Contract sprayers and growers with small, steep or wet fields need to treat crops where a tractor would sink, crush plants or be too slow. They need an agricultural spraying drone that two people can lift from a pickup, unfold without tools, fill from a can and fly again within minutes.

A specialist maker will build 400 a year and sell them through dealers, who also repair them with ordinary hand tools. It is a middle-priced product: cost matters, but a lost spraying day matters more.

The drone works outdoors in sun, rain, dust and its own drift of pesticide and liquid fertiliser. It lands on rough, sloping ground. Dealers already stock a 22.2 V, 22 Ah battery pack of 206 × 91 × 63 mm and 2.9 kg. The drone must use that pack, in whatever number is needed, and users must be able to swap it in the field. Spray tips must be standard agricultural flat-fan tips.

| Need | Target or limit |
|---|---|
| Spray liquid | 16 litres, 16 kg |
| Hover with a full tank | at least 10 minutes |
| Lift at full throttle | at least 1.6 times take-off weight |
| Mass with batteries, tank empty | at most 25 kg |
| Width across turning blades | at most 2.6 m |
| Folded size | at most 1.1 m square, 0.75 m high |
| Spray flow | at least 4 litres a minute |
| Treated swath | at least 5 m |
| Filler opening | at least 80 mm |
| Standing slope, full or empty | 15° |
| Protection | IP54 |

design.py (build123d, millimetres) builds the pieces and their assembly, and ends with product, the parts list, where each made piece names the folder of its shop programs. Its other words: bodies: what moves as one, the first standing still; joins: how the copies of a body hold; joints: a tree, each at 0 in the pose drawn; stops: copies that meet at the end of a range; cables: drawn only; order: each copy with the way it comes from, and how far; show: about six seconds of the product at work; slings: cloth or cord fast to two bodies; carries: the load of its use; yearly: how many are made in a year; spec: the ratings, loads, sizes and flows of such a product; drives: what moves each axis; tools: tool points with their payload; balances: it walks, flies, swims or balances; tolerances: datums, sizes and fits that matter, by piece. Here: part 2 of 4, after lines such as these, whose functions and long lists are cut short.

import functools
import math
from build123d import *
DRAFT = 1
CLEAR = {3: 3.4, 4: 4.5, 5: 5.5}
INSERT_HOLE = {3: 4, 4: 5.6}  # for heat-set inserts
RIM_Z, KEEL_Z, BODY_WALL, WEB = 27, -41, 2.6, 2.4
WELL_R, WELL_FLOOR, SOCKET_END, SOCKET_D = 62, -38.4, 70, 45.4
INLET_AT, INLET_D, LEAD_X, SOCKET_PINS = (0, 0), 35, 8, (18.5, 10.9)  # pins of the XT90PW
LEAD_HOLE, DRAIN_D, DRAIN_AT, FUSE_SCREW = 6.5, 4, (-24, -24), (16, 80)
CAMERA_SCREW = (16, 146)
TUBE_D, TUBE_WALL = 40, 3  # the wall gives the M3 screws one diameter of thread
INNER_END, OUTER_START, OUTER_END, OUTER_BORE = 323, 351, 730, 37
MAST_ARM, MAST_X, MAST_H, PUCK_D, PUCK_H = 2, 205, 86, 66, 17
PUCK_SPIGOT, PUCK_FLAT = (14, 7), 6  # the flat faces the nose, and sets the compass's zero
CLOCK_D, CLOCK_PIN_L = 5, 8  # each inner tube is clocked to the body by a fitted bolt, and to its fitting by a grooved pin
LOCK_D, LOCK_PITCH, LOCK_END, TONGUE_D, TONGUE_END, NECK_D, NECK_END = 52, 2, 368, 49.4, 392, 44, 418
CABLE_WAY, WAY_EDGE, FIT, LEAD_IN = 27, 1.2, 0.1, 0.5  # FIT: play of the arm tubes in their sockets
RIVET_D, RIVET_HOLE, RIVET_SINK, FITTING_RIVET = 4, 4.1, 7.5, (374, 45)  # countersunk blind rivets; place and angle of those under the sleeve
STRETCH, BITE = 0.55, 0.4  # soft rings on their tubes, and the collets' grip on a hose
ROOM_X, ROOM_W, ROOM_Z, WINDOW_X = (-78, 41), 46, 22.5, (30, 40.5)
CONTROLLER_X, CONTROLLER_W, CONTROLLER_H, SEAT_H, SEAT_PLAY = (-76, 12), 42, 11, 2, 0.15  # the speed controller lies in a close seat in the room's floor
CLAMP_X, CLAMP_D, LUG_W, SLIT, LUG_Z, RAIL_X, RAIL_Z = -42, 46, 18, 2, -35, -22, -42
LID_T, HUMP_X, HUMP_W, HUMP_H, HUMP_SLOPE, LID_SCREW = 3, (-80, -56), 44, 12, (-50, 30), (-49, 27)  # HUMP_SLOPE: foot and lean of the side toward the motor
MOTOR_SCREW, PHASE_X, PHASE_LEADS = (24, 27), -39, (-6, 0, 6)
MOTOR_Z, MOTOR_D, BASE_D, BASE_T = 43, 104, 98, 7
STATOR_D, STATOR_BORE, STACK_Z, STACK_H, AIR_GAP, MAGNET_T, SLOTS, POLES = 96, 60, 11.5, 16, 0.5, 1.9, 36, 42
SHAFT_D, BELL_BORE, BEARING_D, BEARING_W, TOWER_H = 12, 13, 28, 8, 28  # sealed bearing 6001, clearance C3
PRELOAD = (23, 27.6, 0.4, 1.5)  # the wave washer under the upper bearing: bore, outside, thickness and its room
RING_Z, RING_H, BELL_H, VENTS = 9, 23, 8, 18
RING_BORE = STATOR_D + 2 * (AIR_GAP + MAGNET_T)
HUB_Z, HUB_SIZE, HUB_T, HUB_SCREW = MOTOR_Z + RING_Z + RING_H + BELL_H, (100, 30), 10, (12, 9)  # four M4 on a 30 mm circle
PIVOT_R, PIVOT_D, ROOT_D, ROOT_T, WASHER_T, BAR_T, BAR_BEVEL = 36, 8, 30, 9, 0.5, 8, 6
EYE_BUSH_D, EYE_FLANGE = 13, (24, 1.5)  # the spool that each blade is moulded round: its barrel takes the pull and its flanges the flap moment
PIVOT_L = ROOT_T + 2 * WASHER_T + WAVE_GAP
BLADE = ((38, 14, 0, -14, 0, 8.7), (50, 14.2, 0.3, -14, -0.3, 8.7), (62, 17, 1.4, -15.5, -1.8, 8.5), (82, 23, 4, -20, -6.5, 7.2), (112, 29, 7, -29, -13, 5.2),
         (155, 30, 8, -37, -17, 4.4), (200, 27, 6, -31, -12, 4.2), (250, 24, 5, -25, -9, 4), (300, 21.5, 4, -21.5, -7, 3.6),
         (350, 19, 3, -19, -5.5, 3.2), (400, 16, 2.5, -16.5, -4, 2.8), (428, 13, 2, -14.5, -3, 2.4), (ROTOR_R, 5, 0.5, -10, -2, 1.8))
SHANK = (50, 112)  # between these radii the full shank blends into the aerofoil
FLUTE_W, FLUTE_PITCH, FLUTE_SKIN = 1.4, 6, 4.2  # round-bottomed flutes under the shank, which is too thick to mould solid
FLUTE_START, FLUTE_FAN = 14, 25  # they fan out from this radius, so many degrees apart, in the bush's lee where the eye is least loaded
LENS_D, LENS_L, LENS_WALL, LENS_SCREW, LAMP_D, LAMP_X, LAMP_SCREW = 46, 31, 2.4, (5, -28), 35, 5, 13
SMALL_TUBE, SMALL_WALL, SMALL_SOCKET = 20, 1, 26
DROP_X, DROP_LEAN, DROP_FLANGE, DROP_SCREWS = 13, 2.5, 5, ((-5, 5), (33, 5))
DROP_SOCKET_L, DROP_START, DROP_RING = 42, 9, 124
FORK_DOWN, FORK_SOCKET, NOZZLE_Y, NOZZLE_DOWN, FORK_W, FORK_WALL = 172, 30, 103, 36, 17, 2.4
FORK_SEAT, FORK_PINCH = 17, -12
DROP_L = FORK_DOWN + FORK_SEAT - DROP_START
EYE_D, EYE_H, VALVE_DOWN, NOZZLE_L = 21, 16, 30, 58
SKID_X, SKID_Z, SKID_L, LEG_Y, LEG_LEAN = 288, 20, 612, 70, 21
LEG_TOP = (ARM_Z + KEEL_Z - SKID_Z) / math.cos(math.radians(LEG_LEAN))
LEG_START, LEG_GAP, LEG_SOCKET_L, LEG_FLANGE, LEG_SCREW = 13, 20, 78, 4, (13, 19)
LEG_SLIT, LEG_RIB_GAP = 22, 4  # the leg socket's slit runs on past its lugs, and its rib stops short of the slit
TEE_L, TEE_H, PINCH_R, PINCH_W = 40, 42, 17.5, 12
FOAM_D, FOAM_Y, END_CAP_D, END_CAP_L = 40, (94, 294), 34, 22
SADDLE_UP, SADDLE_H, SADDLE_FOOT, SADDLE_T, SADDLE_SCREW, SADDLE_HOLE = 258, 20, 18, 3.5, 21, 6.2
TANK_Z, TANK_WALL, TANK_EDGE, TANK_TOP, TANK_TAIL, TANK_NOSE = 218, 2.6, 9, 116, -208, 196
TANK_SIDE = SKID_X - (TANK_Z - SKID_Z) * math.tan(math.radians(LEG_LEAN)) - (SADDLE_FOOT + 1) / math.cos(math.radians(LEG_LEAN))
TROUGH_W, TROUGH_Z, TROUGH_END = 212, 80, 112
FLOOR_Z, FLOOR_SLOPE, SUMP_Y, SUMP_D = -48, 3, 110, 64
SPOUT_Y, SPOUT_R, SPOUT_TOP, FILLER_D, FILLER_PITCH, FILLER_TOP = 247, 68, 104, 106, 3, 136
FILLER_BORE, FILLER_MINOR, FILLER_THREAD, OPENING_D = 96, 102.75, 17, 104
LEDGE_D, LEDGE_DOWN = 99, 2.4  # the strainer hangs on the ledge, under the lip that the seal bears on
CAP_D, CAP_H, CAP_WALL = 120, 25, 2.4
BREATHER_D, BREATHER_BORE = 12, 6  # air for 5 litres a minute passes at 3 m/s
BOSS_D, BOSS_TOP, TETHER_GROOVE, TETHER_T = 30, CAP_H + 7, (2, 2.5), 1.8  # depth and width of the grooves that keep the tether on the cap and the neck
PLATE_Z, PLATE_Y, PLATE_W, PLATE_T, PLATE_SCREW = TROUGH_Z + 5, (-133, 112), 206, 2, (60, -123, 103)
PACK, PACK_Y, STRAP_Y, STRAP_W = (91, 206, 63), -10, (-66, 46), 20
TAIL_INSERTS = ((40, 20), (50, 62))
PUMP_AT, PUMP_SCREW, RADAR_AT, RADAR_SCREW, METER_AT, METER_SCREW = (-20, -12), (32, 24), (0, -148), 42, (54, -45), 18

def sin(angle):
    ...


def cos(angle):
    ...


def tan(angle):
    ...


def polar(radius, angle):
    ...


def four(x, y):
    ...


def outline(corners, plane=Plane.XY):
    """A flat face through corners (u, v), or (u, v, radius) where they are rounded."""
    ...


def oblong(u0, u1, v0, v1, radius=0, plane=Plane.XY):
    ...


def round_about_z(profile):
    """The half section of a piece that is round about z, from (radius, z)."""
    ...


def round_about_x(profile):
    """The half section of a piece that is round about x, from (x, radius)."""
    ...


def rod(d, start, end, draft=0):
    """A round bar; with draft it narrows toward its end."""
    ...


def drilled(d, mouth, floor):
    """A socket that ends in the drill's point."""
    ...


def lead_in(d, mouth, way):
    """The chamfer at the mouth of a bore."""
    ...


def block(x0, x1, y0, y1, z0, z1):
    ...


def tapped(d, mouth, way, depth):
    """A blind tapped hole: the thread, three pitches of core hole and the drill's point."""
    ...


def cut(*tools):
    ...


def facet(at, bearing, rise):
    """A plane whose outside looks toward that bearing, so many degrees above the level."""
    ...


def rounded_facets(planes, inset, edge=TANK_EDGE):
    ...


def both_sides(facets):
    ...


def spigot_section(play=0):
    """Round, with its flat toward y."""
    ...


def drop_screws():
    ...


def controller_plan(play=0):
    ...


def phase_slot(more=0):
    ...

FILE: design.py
def make_magnets():
    with BuildPart() as magnets:
        with BuildSketch():
            Circle(RING_BORE / 2 - 0.03)
            Circle(RING_BORE / 2 - MAGNET_T, mode=Mode.SUBTRACT)
            with PolarLocations(RING_BORE / 2 - MAGNET_T, POLES):
                Rectangle(2.6, 1, mode=Mode.SUBTRACT)
        extrude(amount=STACK_H)
    return magnets.part


def make_rotor_ring():
    with BuildPart() as ring:
        revolve(oblong(RING_BORE / 2, MOTOR_D / 2, 0, RING_H, plane=Plane.XZ), Axis.Z)
    return ring.part


BELL_POCKET, BELL_SPIGOT, BELL_BOSS = (19, 48.5, 5), RING_Z + RING_H - TOWER_H, 16  # inner and outer radius and roof of the pocket
VENT_D, VENT_R, VENT_H = 12, 53.7, 4.5  # each vent is one plunge of a disc cutter, above the unbroken spigot


def bell_profile():
    """From the top of the rotor ring."""
    r, spigot = MOTOR_D / 2, RING_BORE / 2 + 0.03  # 0.06 tight in the ring
    return [(spigot - 0.4, -BELL_SPIGOT), (spigot, 0.4 - BELL_SPIGOT), (spigot, 0), (r, 0), (r, BELL_H - 1), (r - 1, BELL_H)]


def make_motor_bell():
    profile = bell_profile()
    with BuildPart() as bell:
        revolve(round_about_z([*profile, (BELL_BORE / 2, BELL_H), (BELL_BORE / 2, -BELL_SPIGOT)]), Axis.Z)
        revolve(oblong(BELL_BOSS / 2, BELL_POCKET[0] + 1, -BELL_SPIGOT, 1 - BELL_SPIGOT, plane=Plane.XZ), Axis.Z, mode=Mode.SUBTRACT)
        revolve(oblong(BELL_POCKET[0], BELL_POCKET[1], -BELL_SPIGOT, BELL_POCKET[2], plane=Plane.XZ), Axis.Z, mode=Mode.SUBTRACT)
        with PolarLocations(VENT_R, VENTS):
            Cylinder(VENT_D / 2, VENT_H, align=(Align.CENTER, Align.CENTER, Align.MIN), mode=Mode.SUBTRACT)
        cut(lead_in(BELL_BORE, (0, 0, BELL_H), (0, 0, -1)), *[rod(4, (*at, -BELL_SPIGOT), (*at, BELL_H)) for at in four(*HUB_SCREW)])
    return bell.part


SHAFT_L, SHAFT_HEAD = RING_Z + RING_H + BELL_H, (18, 2)


def shaft_profile():
    """The tip stays 0.5 inside the lower bearing, so that the retainer clamps the inner rings."""
    r, seat = SHAFT_D / 2 + 0.003, BELL_BORE / 2 + 0.02  # k5 for the bearings, and 0.04 tight in the bell
    return [(r - 0.5, 0.5), (r, 1), (r, TOWER_H + 0.1), (seat, TOWER_H + 0.6), (seat, SHAFT_L), (SHAFT_HEAD[0] / 2, SHAFT_L),
            (SHAFT_HEAD[0] / 2, SHAFT_L + SHAFT_HEAD[1] - 0.5), (SHAFT_HEAD[0] / 2 - 0.5, SHAFT_L + SHAFT_HEAD[1])]


def make_motor_shaft():
    profile = shaft_profile()
    with BuildPart() as shaft:
        revolve(round_about_z([(0, profile[0][1]), *profile, (0, profile[-1][1])]), Axis.Z)
        cut(tapped(5, (0, 0, profile[0][1]), (0, 0, 1), 10))
    return shaft.part


def bushing(bore, outside, length):
    with BuildPart() as ring:
        Cylinder(outside / 2, length, align=(Align.CENTER, Align.CENTER, Align.MIN))
        Hole(bore / 2)
    return ring.part


RETAINER = (5.3, 15, 2)


def make_retainer():
    return bushing(*RETAINER)


SPACER = (SHAFT_D + 0.1, 15, TOWER_H - 2 * BEARING_W)  # between the inner rings


def make_bearing_spacer():
    return bushing(*SPACER)


def make_preload_washer():  # three waves, 2.4 high when free and 60 N as fitted; drawn 0.2 into the bearing
    bore, outside, t, room = PRELOAD
    rises = [(a, (room + 0.2 - t) * (1 - cos(3 * a)) / 2) for a in range(0, 121, 15)]
    wave = Solid.make_loft([oblong(bore / 2, outside / 2, z, z + t, plane=Plane.XZ).outer_wire().rotate(Axis.Z, a) for a, z in rises])
    with BuildPart() as washer:
        with PolarLocations(0, 3):
            add(wave)
    return washer.part


HUB_PILOT = (SHAFT_HEAD[0] + 0.05, SHAFT_HEAD[1] + 0.3)


def slot(length, width):
    with BuildSketch() as shape:
        SlotOverall(length, width)
    return shape.sketch


def make_propeller_hub():
    with BuildPart() as hub:
        extrude(slot(*HUB_SIZE), HUB_T)
        chamfer(hub.faces().sort_by(Axis.Z)[-1].edges(), 0.5)
        cut(rod(HUB_PILOT[0], (0, 0, 0), (0, 0, HUB_PILOT[1])), *[rod(CLEAR[4], at, (*at, HUB_T)) for at in four(*HUB_SCREW)])
        cut(*[rod(5, (x, 0, 0), (x, 0, HUB_T)) for x in (-PIVOT_R, PIVOT_R)])
    return hub.part


BAR_END, BAR_WAIST, BAR_WEB, BAR_POST, BAR_GROOVE = (35, 27), 10, (40, 4), (9, PIVOT_L - 0.2), (60, 6, 1.5)


def bar_outline():
    with BuildSketch() as bone:
        with GridLocations(2 * PIVOT_R - 8, 0, 2, 1):
            SlotOverall(*BAR_END)
        Rectangle(2 * PIVOT_R, BAR_WAIST)
        fillet([v for v in bone.vertices() if abs(abs(v.Y) - BAR_WAIST / 2) < 0.01], 6)
    return bone.sketch


def bar_rim():
    """The oval round both ends, whose upper edge is bevelled."""
    return slot(2 * PIVOT_R - 8 + BAR_END[0], BAR_END[1])


def make_top_bar():
    with BuildPart() as bar:
        extrude(bar_rim(), BAR_T)
        chamfer(bar.faces().sort_by(Axis.Z)[-1].edges(), BAR_BEVEL)
        extrude(bar_outline(), BAR_T, mode=Mode.INTERSECT)
        extrude(Pos(0, 0, BAR_T) * slot(*BAR_GROOVE[:2]), -BAR_GROOVE[2], mode=Mode.SUBTRACT)
        extrude(slot(BAR_WEB[0], BAR_WAIST), -BAR_WEB[1])
        add(rod(BAR_POST[0], (0, 0, 0), (0, 0, -BAR_POST[1])))
        cut(*[rod(5.3, (x, 0, 0), (x, 0, BAR_T)) for x in (-PIVOT_R, PIVOT_R)])
    return bar.part


PIVOT_SLEEVE = (5.1, PIVOT_D - 0.06, PIVOT_L)


def make_blade_sleeve():
    return bushing(*PIVOT_SLEEVE)


def make_blade_washer():
    return bushing(PIVOT_D + 0.1, 24, WASHER_T)


def make_wave_washer():  # DIN 137 A 8, bowed to 1.7 when free and drawn flat
    return bushing(8.4, 16, 0.5)


def chord_point(row, share, lift, hand):
    """A point of a blade's section, that share of the chord behind the leading edge and so far above the chord."""
    r, y0, z0, y1, z1, _ = row
    pitch = math.atan2(z0 - z1, y0 - y1)
    return Vector(r - PIVOT_R, hand * (y0 + (y1 - y0) * share - lift * math.sin(pitch)), z0 + (z1 - z0) * share + lift * math.cos(pitch))


def blend(row):
    """0 on the shank, 1 on the aerofoil."""
    return min(max((row[0] - SHANK[0]) / (SHANK[1] - SHANK[0]), 0), 1)


def camber(row, share):
    return blend(row) * 0.14 * (row[1] - row[3]) * share * (1 - share)


def half_thickness(row, share):
    fullness = blend(row) * 2.6 * math.sqrt(share) * (1 - share) + (1 - blend(row)) * math.sqrt(1 - abs(2 * share - 1) ** 3)
    return 0.5 + (row[5] / 2 - 0.5) * fullness


def aerofoil(row, hand):
    shares, along = (0.025, 0.1, 0.25, 0.45, 0.7, 0.88, 1), (0.06, 0.16, 0.32, 0.51, 0.73, 0.89, 1)
    upper, lower = ([chord_point(row, s, camber(row, s) + side * half_thickness(row, s), hand) for s in shares] for side in (1, -1))
    skin = Edge.make_spline([*upper[::-1], chord_point(row, 0, 0, hand), *lower], parameters=[*(-u for u in along[::-1]), 0, *along])
    return Wire([skin, Edge.make_line(lower[-1], upper[-1])])


def flute_section(floor):
    r, mouth = FLUTE_W / 2, FLUTE_W / 2 + ROOT_T * tan(2)
    sides = Wire.make_polygon([(0, r, -r), (0, mouth, -ROOT_T), (0, -mouth, -ROOT_T), (0, -r, -r)], close=False)
    return Wire([Edge.make_three_point_arc((0, -r, -r), (0, 0, -0.1), (0, r, -r)), *sides.edges()]).translate(floor)


def flute(offset, hand):
    """From a round end outboard of the bush, along the pull and never across it, until it runs out in the underside."""
    run = [Vector(*polar(FLUTE_START, hand * FLUTE_FAN * offset / FLUTE_PITCH), ROOT_T / 2 - FLUTE_SKIN)]
    for row in (row for row in BLADE if SHANK[0] < row[0] <= SHANK[1]):
        share = 0.5 - 0.16 * blend(row) - offset / (row[1] - row[3])
        half = half_thickness(row, share)
        run.append(chord_point(row, share, camber(row, share) + (half - FLUTE_SKIN + 2 * blend(row) if blend(row) < 1 else -half - 0.6), hand))
    end = Solid.revolve(round_about_z([(0, 0), (FLUTE_W / 2 + 0.15, 0, 0.8), (FLUTE_W / 2 + 0.5, -ROOT_T), (0, -ROOT_T)]), 360, Axis.Z)
    return Solid.make_loft([flute_section(floor) for floor in run], ruled=True), end.translate(run[0])


def eye_bush_profile():
    r, h, (flange, t) = EYE_BUSH_D / 2, ROOT_T / 2, EYE_FLANGE
    return [(flange / 2, h), (flange / 2, h - t), (r, h - t), (r, t - h), (flange / 2, t - h), (flange / 2, -h)]


def make_blade_bush():
    with BuildPart() as bush:
        revolve(round_about_z([(PIVOT_D / 2, ROOT_T / 2), *eye_bush_profile(), (PIVOT_D / 2, -ROOT_T / 2)]), Axis.Z)
    return bush.part


def blade(hand):
    """Eye and shank are of one depth, without a step: they carry 2 kN at full speed. The eye is solid all round its bush."""
    with BuildPart() as piece:
        add([rod(ROOT_D, (0, 0, 0), (0, 0, side * ROOT_T / 2), 1) for side in (1, -1)])
        add(Solid.make_loft([aerofoil(row, hand) for row in BLADE]))
        revolve(round_about_z([(0, ROOT_T / 2), *eye_bush_profile(), (0, -ROOT_T / 2)]), Axis.Z, mode=Mode.SUBTRACT)
        cut(*(tool for k in range(4) for tool in flute((k - 1.5) * FLUTE_PITCH, hand)))
    return piece.part


def make_blade_ccw():
    return blade(1)


def make_blade_cw():
    return blade(-1)


CHIN = (22, -45, 14)  # width, foot and length of the lens's tab


def make_lens():
    r, spigot = LENS_D / 2, TUBE_D / 2 - 0.1
    with BuildPart() as lens:
        revolve(round_about_x([(0, 0), (0, r), (LENS_L, r - 0.8, 19), (LENS_L, 0)]), Axis.X)
        extrude(oblong(-CHIN[0] / 2, CHIN[0] / 2, CHIN[1], -12, 4, Plane.YZ), CHIN[2], taper=2)
        add(rod(2 * spigot, (0, 0, 0), (-3, 0, 0)))
        hollow = Solid.revolve(round_about_x([(-3, 0), (-3, spigot - 1.1), (LENS_L - LENS_WALL, spigot - 1.45, 16), (LENS_L - LENS_WALL, 0)]), 360, Axis.X)
        cut(hollow.cut(*(rod(4.4, (LAMP_X + 1.6, y, 0), (LENS_L, y, 0), -0.6) for y in (-LAMP_SCREW, LAMP_SCREW))))
        cut(Solid.extrude_taper(oblong(-CHIN[0] / 2 + 2, CHIN[0] / 2 - 2, CHIN[1] + 2, -12, 2, Plane.YZ.offset(CHIN[2])), (3 - CHIN[2], 0, 0), 1).cut(rod(LENS_D, (0, 0, 0), (LENS_L, 0, 0), 1)))
        for side in (1, -1):
            y = side * LAMP_SCREW
            cut(rod(1.85, (LAMP_X, y, 0), (LAMP_X + 9, y, 0), 0.6), rod(CLEAR[3], (0, side * LENS_SCREW[0], LENS_SCREW[1]), (4, side * LENS_SCREW[0], LENS_SCREW[1])))
    return lens.part


def make_lamp_board():
    with BuildPart() as board:
        Cylinder(LAMP_D / 2, 1.6, align=(Align.CENTER, Align.CENTER, Align.MIN))
        with GridLocations(2 * LAMP_SCREW, 0, 2, 1):
            Hole(1.1)
    return board.part


# ---------------------------------------------------------------- nozzle drops

def make_drop_socket():
    """From the middle of its mouth on the pod, with z along the drop tube."""
    seat = Plane.XY.rotated((0, DROP_LEAN, 0))
    x0, x1 = (x - DROP_X for x, _ in DROP_SCREWS)
    with BuildPart() as socket:
        extrude(oblong(x0 - 5, x1 + 5, -11, 11, 4, Plane.XY.offset(4)), -14, taper=2)
        split(bisect_by=seat.offset(-DROP_FLANGE), keep=Keep.TOP)
        add(rod(SMALL_SOCKET, (0, 0, 4), (0, 0, -DROP_SOCKET_L), 0.7))
        split(bisect_by=seat, keep=Keep.BOTTOM)
        cut(drilled(SMALL_TUBE, (0, 0, -DROP_SOCKET_L), (0, 0, -DROP_START)), rod(SMALL_TUBE - 2.4, (0, 0, -DROP_START), (0, 0, 4), -1))
        cut(*[rod(CLEAR[3], (x - DROP_X, y, 1), (x - DROP_X, y, -DROP_FLANGE - 1)).moved(seat.location) for x, y in drop_screws()])
    return socket.part


def small_spigot(end, shoulder):
    """(radius, z) of an end that is turned down to slide into its socket."""
    r = (SMALL_TUBE - FIT) / 2
    return [(r - LEAD_IN, end), (r, end + math.copysign(LEAD_IN, shoulder - end)), (r, shoulder), (SMALL_TUBE / 2 + 0.2, shoulder)]


def small_tube(length, holes=(), spigots=()):
    with BuildPart() as tube:
        add(bushing(SMALL_TUBE - 2 * SMALL_WALL, SMALL_TUBE, length))
        chamfer([e for e in tube.edges().filter_by(GeomType.CIRCLE) if e.radius > SMALL_TUBE / 2 - 0.1], LEAD_IN)
        for spigot in spigots:
            revolve(round_about_z([*spigot, (spigot[-1][0], spigot[0][1])]), Axis.Z, mode=Mode.SUBTRACT)
        for z in holes:
            cut(rod(CLEAR[3], (-SMALL_TUBE, 0, z), (SMALL_TUBE, 0, z)))
    return tube.part


def drop_spigots():
    """The upper end is bonded into the socket, and the fork turns on the lower one."""
    return small_spigot(DROP_L, DROP_L + DROP_START - DROP_SOCKET_L), small_spigot(0, FORK_SEAT + FORK_SOCKET + 1)


def make_drop_tube():
    return small_tube(DROP_L, spigots=drop_spigots())


def fork_edges():
    """The fork's upper and lower edge, from the middle outward, as (y, z)."""
    return [(0, 1), (20, 1), (NOZZLE_Y, -NOZZLE_DOWN + 1)], [(0, -21), (34, -21), (NOZZLE_Y - 12, -NOZZLE_DOWN - 12), (NOZZLE_Y, -NOZZLE_DOWN - 12)]


def fork_slit():
    foot = fork_edges()[1][0][1]
    return Solid.extrude_taper(oblong(-PINCH_R - 8, 0, -SLIT / 2 - 0.4, SLIT / 2 + 0.4, plane=Plane.XY.offset(foot)), (0, 0, 30), 0.6)


@functools.cache
def make_fork():
    """On the drop tube's axis: two channels, open below, and a slit socket with its pinch lugs inboard."""
    upper, lower = fork_edges()
    side_view = Plane.YZ.offset(-FORK_W)

    def beam(width, top, bottom):
        across = outline([(-width / 2 + 0.5, 4), (-width / 2 - 0.5, -56), (width / 2 + 0.5, -56), (width / 2 - 0.5, 4)], Plane.XZ)
        return Solid.extrude(outline(top + bottom[::-1], side_view), (2 * FORK_W, 0, 0)) & Solid.extrude(across, (0, NOZZLE_Y, 0))

    with BuildPart() as fork:
        add(beam(FORK_W, upper, lower))
        add(rod(SMALL_SOCKET + 1, (0, 0, lower[0][1]), (0, 0, FORK_SOCKET), 0.7))
        add([rod(EYE_D, (0, NOZZLE_Y, lower[-1][1]), (0, NOZZLE_Y, z - NOZZLE_DOWN), DRAFT) for z in (-EYE_H, 3.2)])
        channel = beam(FORK_W - 2 * FORK_WALL, [(y, z - 3) for y, z in upper], [(y, z - 5) for y, z in lower])
        cut(channel.cut(rod(SMALL_SOCKET + 2.2, (0, 0, 0), (0, 0, -28), DRAFT), rod(EYE_D + 0.8, (0, NOZZLE_Y, -NOZZLE_DOWN + 5), (0, NOZZLE_Y, -NOZZLE_DOWN - 18), DRAFT)))
        cut(rod(15.2, (0, NOZZLE_Y, -NOZZLE_DOWN + 8), (0, NOZZLE_Y, -NOZZLE_DOWN - 7), DRAFT), rod(15, (0, NOZZLE_Y, -NOZZLE_DOWN - EYE_H), (0, NOZZLE_Y, -NOZZLE_DOWN - 10), DRAFT))
        cut(rod(10.3, (0, NOZZLE_Y, -NOZZLE_DOWN), (0, NOZZLE_Y, -NOZZLE_DOWN - EYE_H)))
        split(bisect_by=Plane.XZ, keep=Keep.BOTTOM)
        mirror(about=Plane.XZ)
        extrude(oblong(-PINCH_R - 6, -8, -PINCH_W / 2 - 0.1, PINCH_W / 2 + 0.1, plane=Plane.XY.offset(lower[0][1])), 17, taper=0.6)
        cut(drilled(SMALL_TUBE, (0, 0, FORK_SOCKET), (0, 0, -FORK_SEAT)), rod(SMALL_TUBE - 2.4, (0, 0, lower[0][1]), (0, 0, -FORK_SEAT), 0.6))
        cut(lead_in(SMALL_TUBE, (0, 0, FORK_SOCKET), (0, 0, -1)))
        cut(fork_slit(), rod(CLEAR[4], (-PINCH_R, -10, FORK_PINCH), (-PINCH_R, 10, FORK_PINCH)))
    return fork.part


# ---------------------------------------------------------------- landing gear

LEG_L = round(LEG_TOP - LEG_GAP - LEG_START, 1)


def leg_spigots():
    """For the socket and for the tee."""
    return small_spigot(LEG_L, LEG_L + LEG_GAP - LEG_SOCKET_L - 1), small_spigot(0, TEE_H - LEG_START + 1)


def make_leg():
    return small_tube(LEG_L, spigots=leg_spigots())


def skid_holes():
    return [SKID_L / 2 + y for y in (-LEG_Y, LEG_Y)]


def make_skid():
    return small_tube(SKID_L, skid_holes())


def leg_flange():
    w, d = LEG_SCREW[0] + 7, LEG_SCREW[1] + 6
    flange = outline([(-d, 0), (-d, 0.06 - LEG_FLANGE), (0, -LEG_FLANGE - 0.2), (d, 0.06 - LEG_FLANGE), (d, 0)], Plane.YZ.offset(-w))
    plan_view = outline([(w, 0), (w - 0.5, d, 5), (0.5 - w, d, 5), (-w, 0), (0.5 - w, -d, 5), (w - 0.5, -d, 5)])
    return (Solid.extrude(flange, (2 * w, 0, 0)) & Solid.extrude(plan_view, (0, 0, -9))).moved(Rot(0, LEG_LEAN, 0))


def gusset(x, toe):
    """A rib from the flange down to the socket, beside a pair of screws."""
    reach, depth = LEG_SCREW[1] + 5, 26
    across = outline([(x - 1.35, 0), (x - 1.1, -reach), (x + 1.1, -reach), (x + 1.35, 0), (x + 1.1, reach), (x - 1.1, reach)], Plane.XY.offset(6))
    side = outline([(-reach, 6), (-reach, toe), (-7, -depth), (7, -depth), (reach, toe), (reach, 6)], Plane.YZ.offset(x - 2))
    return Solid.extrude(across, (0, 0, -depth - 6)) & Solid.extrude(side, (4, 0, 0))


@functools.cache
def make_leg_socket():
    """From the leg's axis on the body's underside, with z along the leg and the pinch lugs inboard, at -x."""
    seat = Plane.XY.rotated((0, LEG_LEAN, 0))
    with BuildPart() as socket:
        add([leg_flange(), gusset(7.8, -LEG_FLANGE - 1).moved(seat.location), gusset(-8.2, -3)])
        add([rod(SMALL_SOCKET + 1, (0, 0, 10), (0, 0, -LEG_SOCKET_L), 0.4), block(-17, -12, -1.5, 1.5, 10, LEG_SLIT + LEG_RIB_GAP - LEG_SOCKET_L)])
        split(bisect_by=seat, keep=Keep.BOTTOM)
        add(pinch_lugs(-LEG_SOCKET_L + 9, -1))
        cut(drilled(SMALL_TUBE, (0, 0, -LEG_SOCKET_L), (0, 0, -LEG_GAP)), rod(SMALL_TUBE - 2.4, (0, 0, -LEG_GAP), (0, 0, 12), -3))
        cut(lead_in(SMALL_TUBE, (0, 0, -LEG_SOCKET_L), (0, 0, 1)))
        cut(block(0, -30, -SLIT / 2, SLIT / 2, -LEG_SOCKET_L, LEG_SLIT - LEG_SOCKET_L), rod(CLEAR[4], (-PINCH_R, -10, -LEG_SOCKET_L + 9), (-PINCH_R, 10, -LEG_SOCKET_L + 9)))
        cut(*[rod(CLEAR[4], (x, y, 1), (x, y, -LEG_FLANGE - 1)).moved(seat.location) for x, y in four(*LEG_SCREW)])
    return socket.part


def pinch_lugs(z, side):
    """Lugs on a small tube's socket, drafted along their screw."""
    face = outline([(side * 8, z - 9), (side * (PINCH_R + 6), z - 9, 4), (side * (PINCH_R + 6), z + 7, 4), (side * 8, z + 9)], Plane.XZ)
    return [Solid.extrude_taper(face, (0, way * PINCH_W / 2, 0), DRAFT) for way in (1, -1)]


@functools.cache
def make_tee():
    """From the skid's axis, which is its x; z is the leg."""
    with BuildPart() as tee:
        add([rod(SMALL_SOCKET, (-TEE_L / 2, 0, 0), (TEE_L / 2, 0, 0)), rod(SMALL_SOCKET, (0, 0, 0), (0, 0, TEE_H))])
        add(pinch_lugs(TEE_H - 9, 1))
        cut(rod(SMALL_TUBE + 0.1, (-TEE_L, 0, 0), (TEE_L, 0, 0)), rod(SMALL_TUBE, (0, 0, LEG_START), (0, 0, TEE_H)), rod(SMALL_TUBE - 4, (0, 0, 0), (0, 0, LEG_START)))
        cut(lead_in(SMALL_TUBE, (0, 0, TEE_H), (0, 0, -1)))
        cut(block(0, 30, -SLIT / 2, SLIT / 2, TEE_H - 22, TEE_H), rod(CLEAR[4], (PINCH_R, -10, TEE_H - 9), (PINCH_R, 10, TEE_H - 9)))
        for side in (1, -1):
            cut(rod(CLEAR[3], (0, 0, 0), (0, side * 20, 0)), rod(6.4, (0, side * 12.4, 0), (0, side * 20, 0)))
    return tee.part


def clamp_blank():
    """On the leg's axis, which is its z; the foot lies on the tank at -x."""
    foot, back = SADDLE_SCREW + 7, SADDLE_T - SADDLE_FOOT
    with BuildPart() as clamp:
        for part in (oblong(-SADDLE_FOOT, back, -foot, foot), oblong(8, PINCH_R + 6, -PINCH_W / 2 - 0.05, PINCH_W / 2 + 0.05), oblong(back - 1, -5, 8.6, 11), oblong(back - 1, -5, -11, -8.6)):
            extrude(part, SADDLE_H / 2, both=True, taper=0.55)
        add([rod(SMALL_SOCKET, (0, 0, 0), (0, 0, side * SADDLE_H / 2), 0.55) for side in (1, -1)])
        cut(rod(SMALL_TUBE, (0, 0, -SADDLE_H), (0, 0, SADDLE_H)), block(0, 30, -SLIT / 2, SLIT / 2, -SADDLE_H, SADDLE_H), rod(CLEAR[4], (PINCH_R, -10, 0), (PINCH_R, 10, 0)))
    return clamp.part


def make_leg_clamp():
    with BuildPart() as clamp:
        add(clamp_blank())
        cut(*[rod(SADDLE_HOLE, (-20, y, 0), (-10, y, 0)) for y in (-SADDLE_SCREW, SADDLE_SCREW)])
    return clamp.part


FOAM_BORE = SMALL_TUBE - 2 * STRETCH


def make_skid_sleeve():
    return bushing(FOAM_BORE, FOAM_D, FOAM_Y[1] - FOAM_Y[0])


def make_skid_cap():
    r, bore, depth = END_CAP_D / 2, SMALL_TUBE / 2 - STRETCH, SKID_L / 2 - FOAM_Y[1]
    with BuildPart() as cap:
        revolve(round_about_z([(bore, 0), (r, 0), (r - 0.2, 5), (r - 3, 6), (r - 3.5, END_CAP_L, 9), (0, END_CAP_L), (0, END_CAP_L - 4), (bore - 3, END_CAP_L - 5), (bore - 2, depth), (bore, depth)]), Axis.Z)
    return cap.part


# ---------------------------------------------------------------- tank

FLOOR = Plane(origin=(0, 0, FLOOR_Z), x_dir=(1, 0, 0), z_dir=(0, sin(FLOOR_SLOPE), cos(FLOOR_SLOPE)))
TAIL_RISE, CORNER = 3, ((120, TANK_TAIL, 0), -42, 6)
PANEL_DEEP, PANEL_X, PANEL_KNEE = 3, (94, 80), 48  # the sunk panel in the tail: its half widths below and above the dog-leg, and the height where that starts
CHEEK_DEEP, CHEEK_Y, CHEEK_Z = 1, (216, 258), 38  # the dimple in each side of the spout deepens downward and runs out in the top edge, so that the mould draws
SUMP_Z = FLOOR_Z - SUMP_Y * tan(FLOOR_SLOPE) - 14

@functools.cache
def tank_form(inset):
    """The tank's skin, or with an inset the room for the liquid."""
    belt = [((0, TANK_TAIL, 0), -90, TAIL_RISE), CORNER, ((TANK_SIDE, 0, 0), 0, LEG_LEAN), ((TANK_SIDE, 124, 0), 35, 14), ((0, TANK_NOSE, 0), 90, 4)]
    hull = both_sides([*belt, *((at, bearing, -33) for at, bearing, _ in belt), ((0, 0, TANK_TOP), 0, 90), ((0, TANK_TAIL + 5, 96), -90, 66), ((140, -178, 96), -42, 56),
                       ((70, 0, FLOOR_Z + 1), 0, -82)]) + [FLOOR.reverse()]
    nose = [((max(SPOUT_R * cos(a), 0.001) * (a < 90), SPOUT_Y + SPOUT_R * sin(a), SPOUT_TOP - 10), a, 2) for a in (8, 30, 50, 70, 90)]
    spout = both_sides([*nose, ((0, 0, SPOUT_TOP), 0, 90), ((0, 130, 0), -90, 0), ((0, SPOUT_Y + SPOUT_R, 66), 90, -50), ((0, 0, -20), 0, -90)])
    trough = both_sides([((TROUGH_W / 2 + 4, 0, TROUGH_Z), 0, -14), ((0, TROUGH_END + 4, TROUGH_Z), 90, -14), ((0, 0, TROUGH_Z), 0, -90)])
    (cx, cy, _), bearing, _ = CORNER
    along = Vector(-sin(bearing), cos(bearing), 0)
    start = Vector(cx, cy, 0) + along * 24 - Vector(cos(bearing), sin(bearing), 0) * 7.4
    dimple = [(tuple(start), bearing + 180, -0.8), (tuple(start), bearing - 90, -8), (tuple(start + along * 40), bearing + 90, -8), ((cx, cy, 20), 0, -90)]
    sunk, knee = ((0, TANK_TAIL + PANEL_DEEP, 0), 90, -TAIL_RISE), (PANEL_X[0], TANK_TAIL + PANEL_KNEE * tan(TAIL_RISE), PANEL_KNEE)
    panels = [[sunk, ((PANEL_X[0], TANK_TAIL, 0), 45, -2), (knee, 52, 22)], [sunk, ((PANEL_X[1], TANK_TAIL, 0), 45, -2)]]
    flank = facet(*nose[0]).offset(-CHEEK_DEEP)
    (x0, y0), (x1, y1) = ((flank.origin.X - (y - flank.origin.Y) * tan(8) + CHEEK_DEEP, y) for y in CHEEK_Y)
    cheek = [(tuple(flank.origin), 188, -0.5), ((x0, y0, 60), 233, -1), ((x1, y1, 60), 143, -1), ((x1, y1, CHEEK_Z), 188, -45)]
    with BuildPart() as form:
        add(rounded_facets(hull, inset))
        add(rounded_facets(spout, inset))
        fillet(form.edges(Select.NEW), 3 + inset)
        for panel in panels:
            cut(rounded_facets(both_sides(panel), -inset, 3))
        cut(rounded_facets(trough, -inset, 4))
        fillet(form.edges(Select.NEW), 6 - inset)
        for side in (1, -1):
            cut(rounded_facets(both_sides(dimple)[side < 0::2], -inset, 4), rounded_facets(both_sides(cheek)[side < 0::2], -inset, 3))
        sump = SUMP_D / 2 - inset
        add(Solid.revolve(round_about_z([(0, SUMP_Z + inset), (sump, SUMP_Z + inset, 8 - inset), (sump + 8, SUMP_Z + inset + 30), (0, SUMP_Z + inset + 30)]), 360, Axis.Z).moved(Pos(0, SUMP_Y)))
        fillet(form.edges(Select.NEW), 4 + inset)
    return form.part


def saddle_inserts():
    seats = [leg * Pos(-SADDLE_FOOT, y, SADDLE_UP) for leg in LEGS for y in (-SADDLE_SCREW, SADDLE_SCREW)] + [LOOM * Pos(0, LOOM_SCREW)]
    return [Pos(0, 0, -TANK_Z) * seat * Pos(-1, 0) * Rot(0, 90, 0) for seat in seats]


def plate_screws():
    return [(side * PLATE_SCREW[0], y) for y in PLATE_SCREW[1:] for side in (1, -1)]


def floor_screws():
    """In the tank's floor: pump, radar and flow meter."""
    return ([(PUMP_AT[0] + x, PUMP_AT[1] + y) for x, y in four(*PUMP_SCREW)] + [(RADAR_AT[0] + x, RADAR_AT[1]) for x in (-RADAR_SCREW, RADAR_SCREW)]
            + [(METER_AT[0] + x, METER_AT[1]) for x in (-METER_SCREW, METER_SCREW)])


def tank_inserts():
    """Where each insert sits, its z out of the wall."""
    tail = [Pos(0, TANK_TAIL + PANEL_DEEP, 0) * Rot(90 - TAIL_RISE, 0, 0) * Pos(side * x, z) for x, z in TAIL_INSERTS for side in (1, -1)]
    return saddle_inserts() + [Pos(x, y, TROUGH_Z) for x, y in plate_screws()] + [FLOOR.location * Pos(x, y) * Rot(180, 0, 0) for x, y in floor_screws()] + tail


LEGS = [Pos(side * SKID_X, y, SKID_Z) * Rot(0, 0, 0 if side > 0 else 180) * Rot(0, -LEG_LEAN, 0) for side in (1, -1) for y in (-LEG_Y, LEG_Y)]
LOOM_X, LOOM_Y, LOOM_PITCH, LOOM_SCREW = 4, 4, 4, 24
LOOM = LEGS[0] * Pos(-SADDLE_FOOT, LEG_Y + LOOM_Y, SADDLE_UP)
OUTLET_D, SWITCH_AT, SWITCH_D = 20, (26, 60), 10
BUSH_WALL, BUSH_SQUEEZE, BUSH_RIM = 2.5, 0.3, 2  # sealing bushes in the floor: fitted wall, squeeze on each face, flange


# The rotomoulder loads no inserts, so each is screwed cold into a closed pocket. It cuts its own thread, 0.4 deep, and its head stops it 2 short of the pocket's floor
INSERT_D, INSERT_PITCH, INSERT_L, INSERT_HEAD = 8, 1, 10, 10  # the outer thread, its length in the wall, and the head that the fitted piece bears on
POCKET_D, POCKET_DEPTH, BOSS_FOOT = 7.2, INSERT_L + 2, 2.5  # BOSS_FOOT: the fillet that the melt leaves round each boss


def insert_pocket():
    return rod(POCKET_D, (0, 0, 0), (0, 0, -POCKET_DEPTH))


@functools.cache
def insert_boss():
    """The wall runs on unbroken round each pocket, so no insert can leak."""
    r, end = POCKET_D / 2 + TANK_WALL, -POCKET_DEPTH - TANK_WALL
    with BuildPart() as boss:
        revolve(round_about_z([(0, -1), (r + BOSS_FOOT + 0.5, -1), (r + BOSS_FOOT + 0.5, 0.1 - TANK_WALL), (r, 0.1 - TANK_WALL, BOSS_FOOT), (r, end, TANK_WALL), (0, end)]), Axis.Z)
    return boss.part


@functools.cache
def make_tank():
    with BuildPart() as tank:
        add(tank_form(0))
        cut(tank_form(TANK_WALL))
        add([insert_boss().moved(at) for at in tank_inserts()])
        cut(rod(OPENING_D, (0, SPOUT_Y, SPOUT_TOP - 6), (0, SPOUT_Y, FILLER_TOP)), *[insert_pocket().moved(at) for at in tank_inserts()])
        cut(rod(OUTLET_D + 2 * BUSH_WALL, (0, SUMP_Y, SUMP_Z - 1), (0, SUMP_Y, SUMP_Z + 6)), rod(SWITCH_D + 2 * BUSH_WALL, (*SWITCH_AT, -1), (*SWITCH_AT, 6)).moved(FLOOR.location))
    return tank.part


CAP_ROOM, NECK_FOOT, EYE_Z = CAP_H - CAP_WALL, SPOUT_TOP - FILLER_TOP, CAP_H + 2.4


def filler_neck_profile():
    """The outside as (radius, z), down from the mouth."""
    lip, r, flange, (depth, width) = FILLER_MINOR / 2 - 0.5, FILLER_D / 2, NECK_FOOT + 3, TETHER_GROOVE
    return [(lip - 0.3, 0), (lip, -0.3), (lip, -4), (r, -6), (r, flange + width), (r - depth, flange + width), (r - depth, flange), (r + 4, flange), (r + 4, NECK_FOOT),
            (OPENING_D / 2 - 0.1, NECK_FOOT), (OPENING_D / 2 - 0.3, NECK_FOOT - 3)]


def filler_neck_bore():
    """Up to the mouth."""
    return [(FILLER_BORE / 2 + 0.5, NECK_FOOT - 3), (FILLER_BORE / 2, -LEDGE_DOWN), (LEDGE_D / 2, -LEDGE_DOWN), (LEDGE_D / 2 + 0.05, 0)]


def make_filler_neck():  # spin-welded to the tank
    with BuildPart() as neck:
        revolve(round_about_z([*filler_neck_profile(), *filler_neck_bore()]), Axis.Z)
    return neck.part


@functools.cache
def make_filler_cap():
    r, bore, boss, roof, (depth, width) = CAP_D / 2, FILLER_D / 2, BOSS_D / 2, BOSS_TOP - CAP_WALL, TETHER_GROOVE
    with BuildPart() as cap:
        revolve(round_about_z([(bore, 0), (bore + 2.6, 0), (bore + 2.2, CAP_H, 3), (boss + 0.1, CAP_H), (boss, BOSS_TOP, 1), (BREATHER_D / 2, BOSS_TOP), (BREATHER_D / 2, roof), (11, roof),
                               (11.2, CAP_ROOM), (FILLER_MINOR / 2, CAP_ROOM), (FILLER_MINOR / 2, FILLER_THREAD), (bore, FILLER_THREAD)]), Axis.Z)
        revolve(oblong(boss - depth, boss + 1, EYE_Z, EYE_Z + width, plane=Plane.XZ), Axis.Z, mode=Mode.SUBTRACT)
        with BuildSketch():
            with PolarLocations(r - 3, 12):
                RectangleRounded(6, 2.4, 0.8)
        extrude(amount=CAP_H - 3, taper=0.8)
        with BuildSketch(Plane.XY.offset(CAP_H)):
            with PolarLocations(32, 4, 45):
                Rectangle(35, 2)
        extrude(amount=2, taper=3)
    return cap.part


CAP_SEAL, SEAL_SQUEEZE = (FILLER_BORE - 4, FILLER_MINOR + 1, 2), 0.4


def make_cap_seal():
    return bushing(*CAP_SEAL)


PLATE_SLOT, PLATE_HOLE, FOOT_HOLE = 6, 8, 6.6  # the holes over the tank's inserts take up the scatter of its shrinkage
PLATE_WASHER = (5.3, 15, 2)  # DIN 7349 M5


def plate_outline():
    return oblong(-PLATE_W / 2, PLATE_W / 2, *PLATE_Y, 10)


def plate_slots():
    """Centre, length between the end arcs and angle: for the straps, then for air."""
    return ([((side * (PACK[0] + 2.5), y), STRAP_W + 2, 90) for side in (1, -1) for y in STRAP_Y]
            + [((side * 42, PACK_Y + 18 * k), 54, side * 25) for side in (1, -1) for k in range(-4, 5)])


def make_battery_plate():
    with BuildPart() as plate:
        with BuildSketch():
            add(plate_outline())
            with Locations(*plate_screws()):
                Circle(PLATE_HOLE / 2, mode=Mode.SUBTRACT)
            for at, length, angle in plate_slots():
                with Locations(at):
                    SlotCenterToCenter(length, PLATE_SLOT, rotation=angle, mode=Mode.SUBTRACT)
        extrude(amount=PLATE_T)
    return plate.part


# ---------------------------------------------------------------- bought parts

def hexagon(across, z):
    return outline([polar(across / 2 / cos(30), 60 * k) for k in range(6)], Plane.XY.offset(z))


@functools.cache
def screw(name):
    """ISO 4762 cap screw or ISO 7380 button head, from the face that bears on the work."""
    standard, size = name.split()
    d, length = map(int, size[1:].split("x"))
    if standard == "ISO4762":
        r, h, key = {3: 5.5, 4: 7, 5: 8.5}[d] / 2, d, {3: 2.5, 4: 3, 5: 4}[d]
        head = [(r, 0), (r, 0.9 * h), (0.9 * r, h)]
    else:
        r, h, key = 0.95 * d, 0.55 * d, {3: 2, 4: 2.5, 5: 3}[d]
        head = [(r, 0), (r, 0.15 * h), (0.9 * r, 0.4 * h), (0.42 * r, h)]
    with BuildPart() as part:
        revolve(round_about_z([(0, -length), (0.38 * d, -length), (d / 2, 0.12 * d - length), (d / 2, 0), *head, (0, h)]), Axis.Z)
        extrude(hexagon(key, 0.45 * h), h, mode=Mode.SUBTRACT)
    return part.part


def make_set_screw():  # ISO 4026 M3 x 3, from its top
    with BuildPart() as part:
        revolve(round_about_z([(0, -3), (1, -3), (1.5, -2.5), (1.5, -0.3), (1.2, 0), (0, 0)]), Axis.Z)
        extrude(hexagon(1.5, -1.2), 2, mode=Mode.SUBTRACT)
    return part.part


SHOULDER_L, SHOULDER_THREAD = 50, 8


def make_fitted_bolt():
    """Shoulder screw 5 f9 with an M4 end, from under its head."""
    r, tip = CLOCK_D / 2 - 0.01, -SHOULDER_L - SHOULDER_THREAD
    with BuildPart() as bolt:
        revolve(round_about_z([(0, tip), (1.5, tip), (2, tip + 0.5), (2, -SHOULDER_L), (r, -SHOULDER_L), (r, 0), (4.5, 0), (4.5, 3.6), (4.1, 4), (0, 4)]), Axis.Z)
        extrude(hexagon(2.5, 1.5), 3, mode=Mode.SUBTRACT)
    return bolt.part


def make_clock_pin():  # ISO 8740, from its outer end; the crests of its grooves are drawn as a plain 0.04 over
    with BuildPart() as pin:
        Cylinder(CLOCK_D / 2 + 0.02, CLOCK_PIN_L, align=(Align.CENTER, Align.CENTER, Align.MAX))
        chamfer(pin.edges().filter_by(GeomType.CIRCLE), 0.4)
    return pin.part


SEALING_WASHER = (3.2, 7, 0.5)  # nylon, M3


def make_sealing_washer():
    return bushing(*SEALING_WASHER)


def make_tapping_screw():  # 2.2 x 6.5
    with BuildPart() as part:
        revolve(round_about_z([(0, -6.5), (0.2, -6.5), (1.1, -4.8), (1.1, 0), (2.1, 0), (2.1, 1), (1.4, 1.8), (0, 1.8)]), Axis.Z)
    return part.part


@functools.cache
def lock_nut(d):  # ISO 10511
    across, flats, height = {3: (5.5, 2.4, 4), 4: (7, 3.2, 5), 5: (8, 4.7, 6.2)}[d]
    with BuildPart() as nut:
        extrude(hexagon(across, 0), flats)
        add(rod(across - 0.5, (0, 0, flats), (0, 0, height), 10))
        cut(rod(d, (0, 0, 0), (0, 0, height)))
    return nut.part


def heat_insert(d, length):
    with BuildPart() as insert:
        Cylinder(INSERT_HOLE[d] / 2, length, align=(Align.CENTER, Align.CENTER, Align.MAX))
        Hole(d / 2)
    return insert.part


def blind_rivet(grip):
    """Closed-end and countersunk, as set; from the surface."""
    r, head = RIVET_D / 2, RIVET_SINK / 2 - 0.4
    top, sink = -0.4, (RIVET_SINK - RIVET_D) / 2
    with BuildPart() as rivet:
        revolve(round_about_z([(1.1, top), (head, top), (r, -sink), (r, -grip), (r + 0.8, -grip - 0.3), (r + 0.8, -grip - 1.4), (r, -grip - 2), (r - 0.3, -grip - 4), (0, -grip - 4),
                               (0, -3), (1.1, -3)]), Axis.Z)
    return rivet.part


def make_pod_rivet():
    return blind_rivet((CLAMP_D - OUTER_BORE) / 2)


def make_fitting_rivet():
    return blind_rivet((TONGUE_D - OUTER_BORE) / 2)


def make_lens_seal():  # O-ring 39 x 1.5
    with BuildPart() as ring:
        Torus(20.25, 0.75)
    return ring.part


# where the leads of an arm lie, as diameter, y and z; the plus pole of the XT90 is at -y
ARM_LEAD, ARM_POLE, SIGNAL_LEAD, BRAID_D = 4.5, -SOCKET_PINS[1] / 2, 2.5, 11
INNER_WAYS, PAST_BOLTS = ((ARM_LEAD, -2.4, -1.2), (ARM_LEAD, 2.4, -1.2), (SIGNAL_LEAD, 0, 2.4)), (10, -4.4)
OUTER_WAYS = ((ARM_LEAD, ARM_POLE, -2), (ARM_LEAD, -ARM_POLE, -2), (SIGNAL_LEAD, 0, 7))
BUNG_L, BUNG_SQUEEZE, OUTER_BUNG_X, BRAID_END = 10, 1.2, 12, OUTER_START + 80
INNER_BUNG_X = INNER_END - BUNG_L


def bung(bore, ways):
    """Seals a tube with two lips, and grips each lead against the pull of folding. A knife slit runs in to each way, so it is clipped round the finished harness."""
    r, lip = bore / 2 - 0.2, bore / 2 + BUNG_SQUEEZE
    lips = [at for x in (0, BUNG_L / 2) for at in ((x + 0.5, r), (x + 2, lip), (x + 3, lip), (x + 4.5, r))]
    with BuildPart() as plug:
        revolve(round_about_x([(0, 0), (0, r), *lips, (BUNG_L, r), (BUNG_L, 0)]), Axis.X)
        cut(*(rod(d, (0, y, z), (BUNG_L, y, z)) for d, y, z in ways))
    return plug.part


def make_inner_bung():
    return bung(TUBE_D - 2 * TUBE_WALL, INNER_WAYS)


def make_outer_bung():
    return bung(OUTER_BORE, OUTER_WAYS)


def make_tank_insert():
    """It takes more to turn out than the low-strength thread lock on its screw."""
    with BuildPart() as insert:
        add([rod(INSERT_D, (0, 0, 0), (0, 0, -INSERT_L)), rod(INSERT_HEAD, (0, 0, 0), (0, 0, 1))])
        cut(rod(5, (0, 0, 1), (0, 0, -INSERT_L)))
    return insert.part


def race(bore, outside):
    with BuildPart() as ring:
        add(bushing(bore, outside, BEARING_W))
        chamfer(ring.edges().filter_by(GeomType.CIRCLE), 0.3)
    return ring.part


def make_bearing_inner():  # 6001
    return race(SHAFT_D, 17.1)


def make_bearing_outer():  # 6001
    return race(17.7, BEARING_D)


BULLET_D, BULLET_L, FUNNEL = 4, 8, 0.8
POD_PLUG, LAMP_PLUG, LAMP_PLUG_Y, PLUG_Z = (11, 7, 21, 9), (5, 3, 5.6, 4), 14, ROOM_Z + 6.7  # length of the body and of the nose, width and height


def plug_nose(size, grip=0):
    """From the controller's end face."""
    _, nose, width, height = size
    return keyed(-nose, 0, width - 2 + grip, height - 2 + grip, 1 - (height + grip) / 2, (height - 2) / 4)


def controller_plug(size):
    length, _, width, height = size
    with BuildPart() as plug:
        add([plug_nose(size, 0.06), block(0, length, -width / 2, width / 2, -height / 2, height / 2)])
    return plug.part


def make_pod_plug():
    return controller_plug(POD_PLUG)


def make_lamp_plug():
    return controller_plug(LAMP_PLUG)


def make_speed_controller():
    with BuildPart() as unit:
        extrude(controller_plan(), CONTROLLER_H)
        add([rod(12.5, (sum(HUMP_X) / 2, y, CONTROLLER_H), (sum(HUMP_X) / 2, y, CONTROLLER_H + 17.5)) for y in (-13, 0, 13)])
        for y in PHASE_LEADS:
            mouth = Vector(PHASE_X, y, CONTROLLER_H)
            cut(rod(BULLET_D, mouth, mouth - (0, 0, BULLET_L + 1)), rod(BULLET_D + 2 * FUNNEL, mouth, mouth - (0, 0, 2 * FUNNEL), 45))
        cut(*(plug_nose(size).moved(Pos(CONTROLLER_X[1], y, PLUG_Z - ROOM_Z)) for size, y in ((POD_PLUG, 0), (LAMP_PLUG, LAMP_PLUG_Y))))
    return unit.part


def module(width, depth, height, sockets):
    """A cased module with a row of latching sockets, plugged, on its -y face."""
    with BuildPart() as case:
        extrude(oblong(-width / 2, width / 2, -depth / 2, depth / 2, 4), height)
        chamfer(case.faces().sort_by(Axis.Z)[-1].edges(), 1)
        with Locations((0, -depth / 2, height / 2)):
            with GridLocations(9, 0, sockets, 1):
                Box(7, 8, 5)
    return case.part


FLIGHT_BOX, POWER_BOX, RADIO_BOX, MODULE_Y = (78, 48, 18), (54, 32, 15), (50, 32, 12), 78


def make_flight_controller():
    with BuildPart() as unit:
        add(module(*FLIGHT_BOX, 8))
        mirror(about=Plane.XZ)
    return unit.part


def make_power_module():
    return module(*POWER_BOX, 2)


def make_receiver():
    return module(*RADIO_BOX, 3)


def make_gnss_antenna():
    r = PUCK_D / 2
    with BuildPart() as puck:
        revolve(round_about_z([(0, 0), (r - 12, 0), (r, 6, 3), (r, PUCK_H - 4, 3), (r - 14, PUCK_H), (0, PUCK_H)]), Axis.Z)
        extrude(spigot_section(0.1), PUCK_SPIGOT[1] + 0.2, mode=Mode.SUBTRACT)
    return puck.part


STUB = (0, 40, 30)  # from the body's wall to the tip
SMA_D, SMA_PITCH, STUD_L, SMA_NUT = 6.35, 0.706, 7.5, (8, 2)  # SMA bulkhead, 1/4-36


def make_radio_antenna():
    with BuildPart() as stub:
        add([rod(SMA_D, (0, -STUD_L, 0), (0, 1, 0)), rod(12, (0, 0, 0), (0, 26, 0)), rod(12, (0, 22, -4), STUB)])
    return stub.part


def make_antenna_nut():
    with BuildPart() as nut:
        extrude(hexagon(SMA_NUT[0], 0), SMA_NUT[1])
        Hole(SMA_D / 2)
    return nut.part


CAMERA_AT = (0, 32, -24)  # from the bracket's screws


def make_camera():
    _, y, z = CAMERA_AT
    with BuildPart() as unit:
        extrude(outline([(-8, 0), (y - 10, 0), (y - 10, z + 14), (y - 12, z + 14), (y - 12, -2), (-8, -2)], Plane.YZ), 22, both=True)
        extrude(outline([(-56, z - 8), (-46, z - 18), (46, z - 18), (56, z - 8), (56, z + 10), (48, z + 18), (-48, z + 18), (-56, z + 10)], Plane.XZ.offset(16 - y)), -32)
        add([rod(d, (x, y, z), (x, y + 19, z)) for x, d in ((-38, 22), (0, 15), (38, 22))])
        cut(*[rod(CLEAR[3], (x, 0, 1), (x, 0, -3)) for x in (-CAMERA_SCREW[0], CAMERA_SCREW[0])])
    return unit.part


def make_radar():
    with BuildPart() as unit:
        extrude(oblong(-RADAR_SCREW - 7, RADAR_SCREW + 7, -9, 9, 5), 3)
        extrude(oblong(-33, 33, -26, 26, 6), 16)
        cut(*[rod(FOOT_HOLE, (x, 0, 0), (x, 0, 3)) for x in (-RADAR_SCREW, RADAR_SCREW)])
    return unit.part


SOCKET_R, PLUG_R, PLUG_SIZE, SMALL_PLUG_Y = (15, 43), (34, 50), (21, 10.5), 27  # XT90 and XT30


def keyed(x0, x1, width, height, z, key=2.5):
    return Solid.extrude(outline([(-width / 2, z), (width / 2 - key, z), (width / 2, z + key), (width / 2, z + height - key), (width / 2 - key, z + height), (-width / 2, z + height)],
                                 Plane.YZ.offset(x0)), (x1 - x0, 0, 0))


def make_arm_socket():
    with BuildPart() as socket:
        add(keyed(*SOCKET_R, *PLUG_SIZE, 0))
        cut(keyed(PLUG_R[0], SOCKET_R[1], PLUG_SIZE[0] - 2, PLUG_SIZE[1] - 2, 1))
    return socket.part


def make_arm_plug():
    with BuildPart() as plug:
        add([keyed(PLUG_R[0], SOCKET_R[1], PLUG_SIZE[0] - 1.94, PLUG_SIZE[1] - 1.94, 0.97), keyed(SOCKET_R[1], PLUG_R[1], PLUG_SIZE[0], PLUG_SIZE[1] - 0.5, 0.5)])
    return plug.part


def make_small_connector():
    with BuildPart() as pair:
        extrude(outline([(-5, -2.6), (3.6, -2.6), (5, -1.2), (5, 1.2), (3.6, 2.6), (-5, 2.6)]), 20)
    return pair.part


# cable: its diameter, and where the grommet grips it
MAIN_LEAD = 11  # 4 AWG, silicone
WAYS_OUT = {"plus": (MAIN_LEAD, LEAD_X, 0), "minus": (MAIN_LEAD, -LEAD_X, 0), "camera": (3, 0, 13), "antenna": (3, -6, 11.5), "throttle": (3, 6, 11.5),
            "radar": (3, 6, -11.5), "meter": (3, 0, -13), "level": (3, -6, -11.5), "pump plus": (2, 1.6, 8), "pump minus": (2, -1.6, 8)}


def make_grommet():
    r, t = INLET_D / 2, WELL_FLOOR - KEEL_Z
    with BuildPart() as grommet:
        revolve(round_about_z([(0, -1.5), (r + 1.2, -1.5), (r + 1.2, 0), (r, 0), (r, t), (r + 1.2, t), (r + 1.2, t + 1.5), (0, t + 1.5)]), Axis.Z)
        cut(*(rod(d + 0.1, (x, y, -2), (x, y, t + 2)) for d, x, y in WAYS_OUT.values()))
    return grommet.part


def make_phase_grommet():
    """From the lid's underside; it seals round the pins of the phase plug."""
    with BuildPart() as grommet:
        extrude(phase_slot(0.15), LID_T)
        extrude(oblong(PHASE_X - 5.5, PHASE_X + 5.5, -11.5, 11.5, 5), -1.5)
        with Locations(*[(PHASE_X, y) for y in PHASE_LEADS]):
            Hole(BULLET_D / 2 + 0.3)
    return grommet.part


PHASE_PLUG_H = 4


def make_phase_plug():
    """From the motor's foot, in whose slot it is potted: its pins enter the speed controller as the motor is set down."""
    top = ROOM_Z + CONTROLLER_H - MOTOR_Z
    with BuildPart() as plug:
        extrude(phase_slot(-0.05), PHASE_PLUG_H)
        for y in PHASE_LEADS:
            add([rod(BULLET_D + 1, (PHASE_X, y, 0), (PHASE_X, y, top + 0.5)), rod(BULLET_D + 0.04, (PHASE_X, y, 0), (PHASE_X, y, top + 1 - BULLET_L)),
                 rod(BULLET_D, (PHASE_X, y, top + 1 - BULLET_L), (PHASE_X, y, top - BULLET_L), 35)])
    return plug.part


SOCKET_FLANGE, MAIN_SHELL, MAIN_POLE_X, MAIN_ENTRY = 7, (-24, -4, 18), -14, -36  # flange with brass threads; faces and half width of the shell


def make_main_socket():
    """On its flange, with the mouth toward -z, the plus pole at +y, and a barb for the plug's latch."""
    x0, x1, w = MAIN_SHELL
    with BuildPart() as socket:
        add([block(-SOCKET_FLANGE, 0, -SADDLE_SCREW - 7, SADDLE_SCREW + 7, -9, 9), block(x0, x1, -w, w, -22, 18)])
        extrude(outline([(x0, -6), (x0 - 0.8, -6), (x0, -10)], Plane.XZ), 5, both=True)
        cut(block(x0 + 1.5, x1 - 1.5, 1.5 - w, w - 1.5, -22, -2), *[rod(5, (0, y, 0), (-SOCKET_FLANGE, y, 0)) for y in (-SADDLE_SCREW, SADDLE_SCREW)])
    return socket.part


def make_main_plug():
    x0, x1, w = MAIN_SHELL
    with BuildPart() as plug:
        add([block(x0 + 1.5, x1 - 1.5, 1.5 - w, w - 1.5, -22, -2), block(x0, x1, -w, w, MAIN_ENTRY - 10, -22)])
        # the thumb latch
        extrude(outline([(x0, -28), (x0 - 2.5, -28), (x0 - 2.5, -4), (x0 - 4.5, 1), (x0 - 3, 1), (x0 - 0.05, -4), (x0 - 0.05, -5.9), (x0 - 1, -5.9), (x0 - 1, -24), (x0, -24)], Plane.XZ), 5, both=True)
    return plug.part


FUSE_HOLDER, FUSE_FOOT = (78, 26, 18), 3


def make_main_fuse():
    """From between its screws, under the body."""
    w, d, h = FUSE_HOLDER
    with BuildPart() as holder:
        extrude(oblong(-w / 2, w / 2, 7, 7 + d, 2), -h)
        chamfer(holder.faces().sort_by(Axis.Z)[0].edges(), 1)
        extrude(oblong(-FUSE_SCREW[0] - 6, FUSE_SCREW[0] + 6, -6, 12, 4), -FUSE_FOOT)
        with GridLocations(2 * FUSE_SCREW[0], 0, 2, 1):
            Hole(CLEAR[3] / 2)
    return holder.part


def make_loom_socket():
    """From the face of the tank's insert; the loom runs along z, and the mouth is up."""
    with BuildPart() as socket:
        add([block(-0.9, 2 * LOOM_X + 0.9, -15, 15, -14, 10), block(0, 3, 15, LOOM_SCREW + 7, -7, 7)])
        cut(block(0.6, 2 * LOOM_X - 0.6, -13.5, 13.5, 0, 10), rod(CLEAR[5], (0, LOOM_SCREW, 0), (3, LOOM_SCREW, 0)))
    return socket.part


def make_loom_plug():
    with BuildPart() as plug:
        add([block(0.6, 2 * LOOM_X - 0.6, -13.5, 13.5, 0, 10), block(-0.5, 2 * LOOM_X + 0.5, -15, 15, 10, 24)])
    return plug.part


def make_battery():
    with BuildPart() as pack:
        Box(*PACK, align=(Align.CENTER, Align.CENTER, Align.MIN))
        fillet(pack.edges().filter_by(Axis.Y), 4)
        with BuildSketch(Plane.XZ.offset(PACK[1] / 2)):
            with Locations((0, PACK[2] / 2)):
                RectangleRounded(PACK[0] - 14, PACK[2] - 12, 12)
        extrude(amount=-1, mode=Mode.SUBTRACT)
        add(block(-14, 14, PACK[1] / 2, PACK[1] / 2 + 5, 24, 34))  # balance and thermistor socket, for the charger
        cut(block(-12.5, 12.5, PACK[1] / 2, PACK[1] / 2 + 5, 26, 32))
    return pack.part


def make_strap():
    top = PLATE_T + PACK[2]
    with BuildPart() as strap:
        extrude(oblong(-PACK[0] - 1.5, PACK[0] + 1.5, -1.5, top + 1.5, 2, Plane.XZ), STRAP_W / 2, both=True)
        extrude(oblong(-PACK[0], PACK[0], 0, top, 0.5, Plane.XZ), STRAP_W, both=True, mode=Mode.SUBTRACT)
        add(block(-34, -8, -STRAP_W / 2 - 3, STRAP_W / 2 + 3, top + 1, top + 5))
    return strap.part


def make_plate_spacer():
    return bushing(5.3, 13, PLATE_Z - TROUGH_Z - 1)


def make_plate_washer():
    return bushing(*PLATE_WASHER)


MAIN_D, GRIP = 12, 9  # the main hoses, and how far a hose goes into its fitting
PUMP_AXIS, PUMP_PORT = 30, (42, -52)  # height over its foot; x and y of the ports


def make_pump_body():
    z, (x, y) = PUMP_AXIS, PUMP_PORT
    with BuildPart() as pump:
        extrude(oblong(-PUMP_SCREW[0] - 7, PUMP_SCREW[0] + 7, -PUMP_SCREW[1] - 7, PUMP_SCREW[1] + 7, 6), 3)
        add([block(-14, 14, -26, 26, 2, z), rod(50, (0, -30, z), (0, 44, z))])
        extrude(oblong(-26, 26, z - 26, z + 26, 8, Plane.XZ.offset(30)), 36)
        add([rod(18, (-x, y, z), (x, y, z)), rod(16, (0, y, z), (0, -76, z))])  # the ports, and the cap of the bypass valve between them
        cut(rod(8, (-x, y, z), (x, y, z)), *[rod(MAIN_D - BITE, (side * x, y, z), (side * (x - GRIP), y, z)) for side in (1, -1)])
        cut(rod(37, (0, -6, z), (0, 36, z)), rod(8.06, (0, -26, z), (0, 44, z)), rod(24, (0, -38, z), (0, -24, z)))
        cut(*[rod(FOOT_HOLE, at, (*at, 3)) for at in four(*PUMP_SCREW)])
    return pump.part


def make_pump_rotor():
    z = PUMP_AXIS
    with BuildPart() as rotor:
        add([rod(8, (0, -27, z), (0, 43, z)), rod(36, (0, -5.9, z), (0, 35.9, z)), rod(19, (1.5, -35, z), (1.5, -27, z))])
    return rotor.part


METER_PORT = (26, 16)  # half length and height of the bore
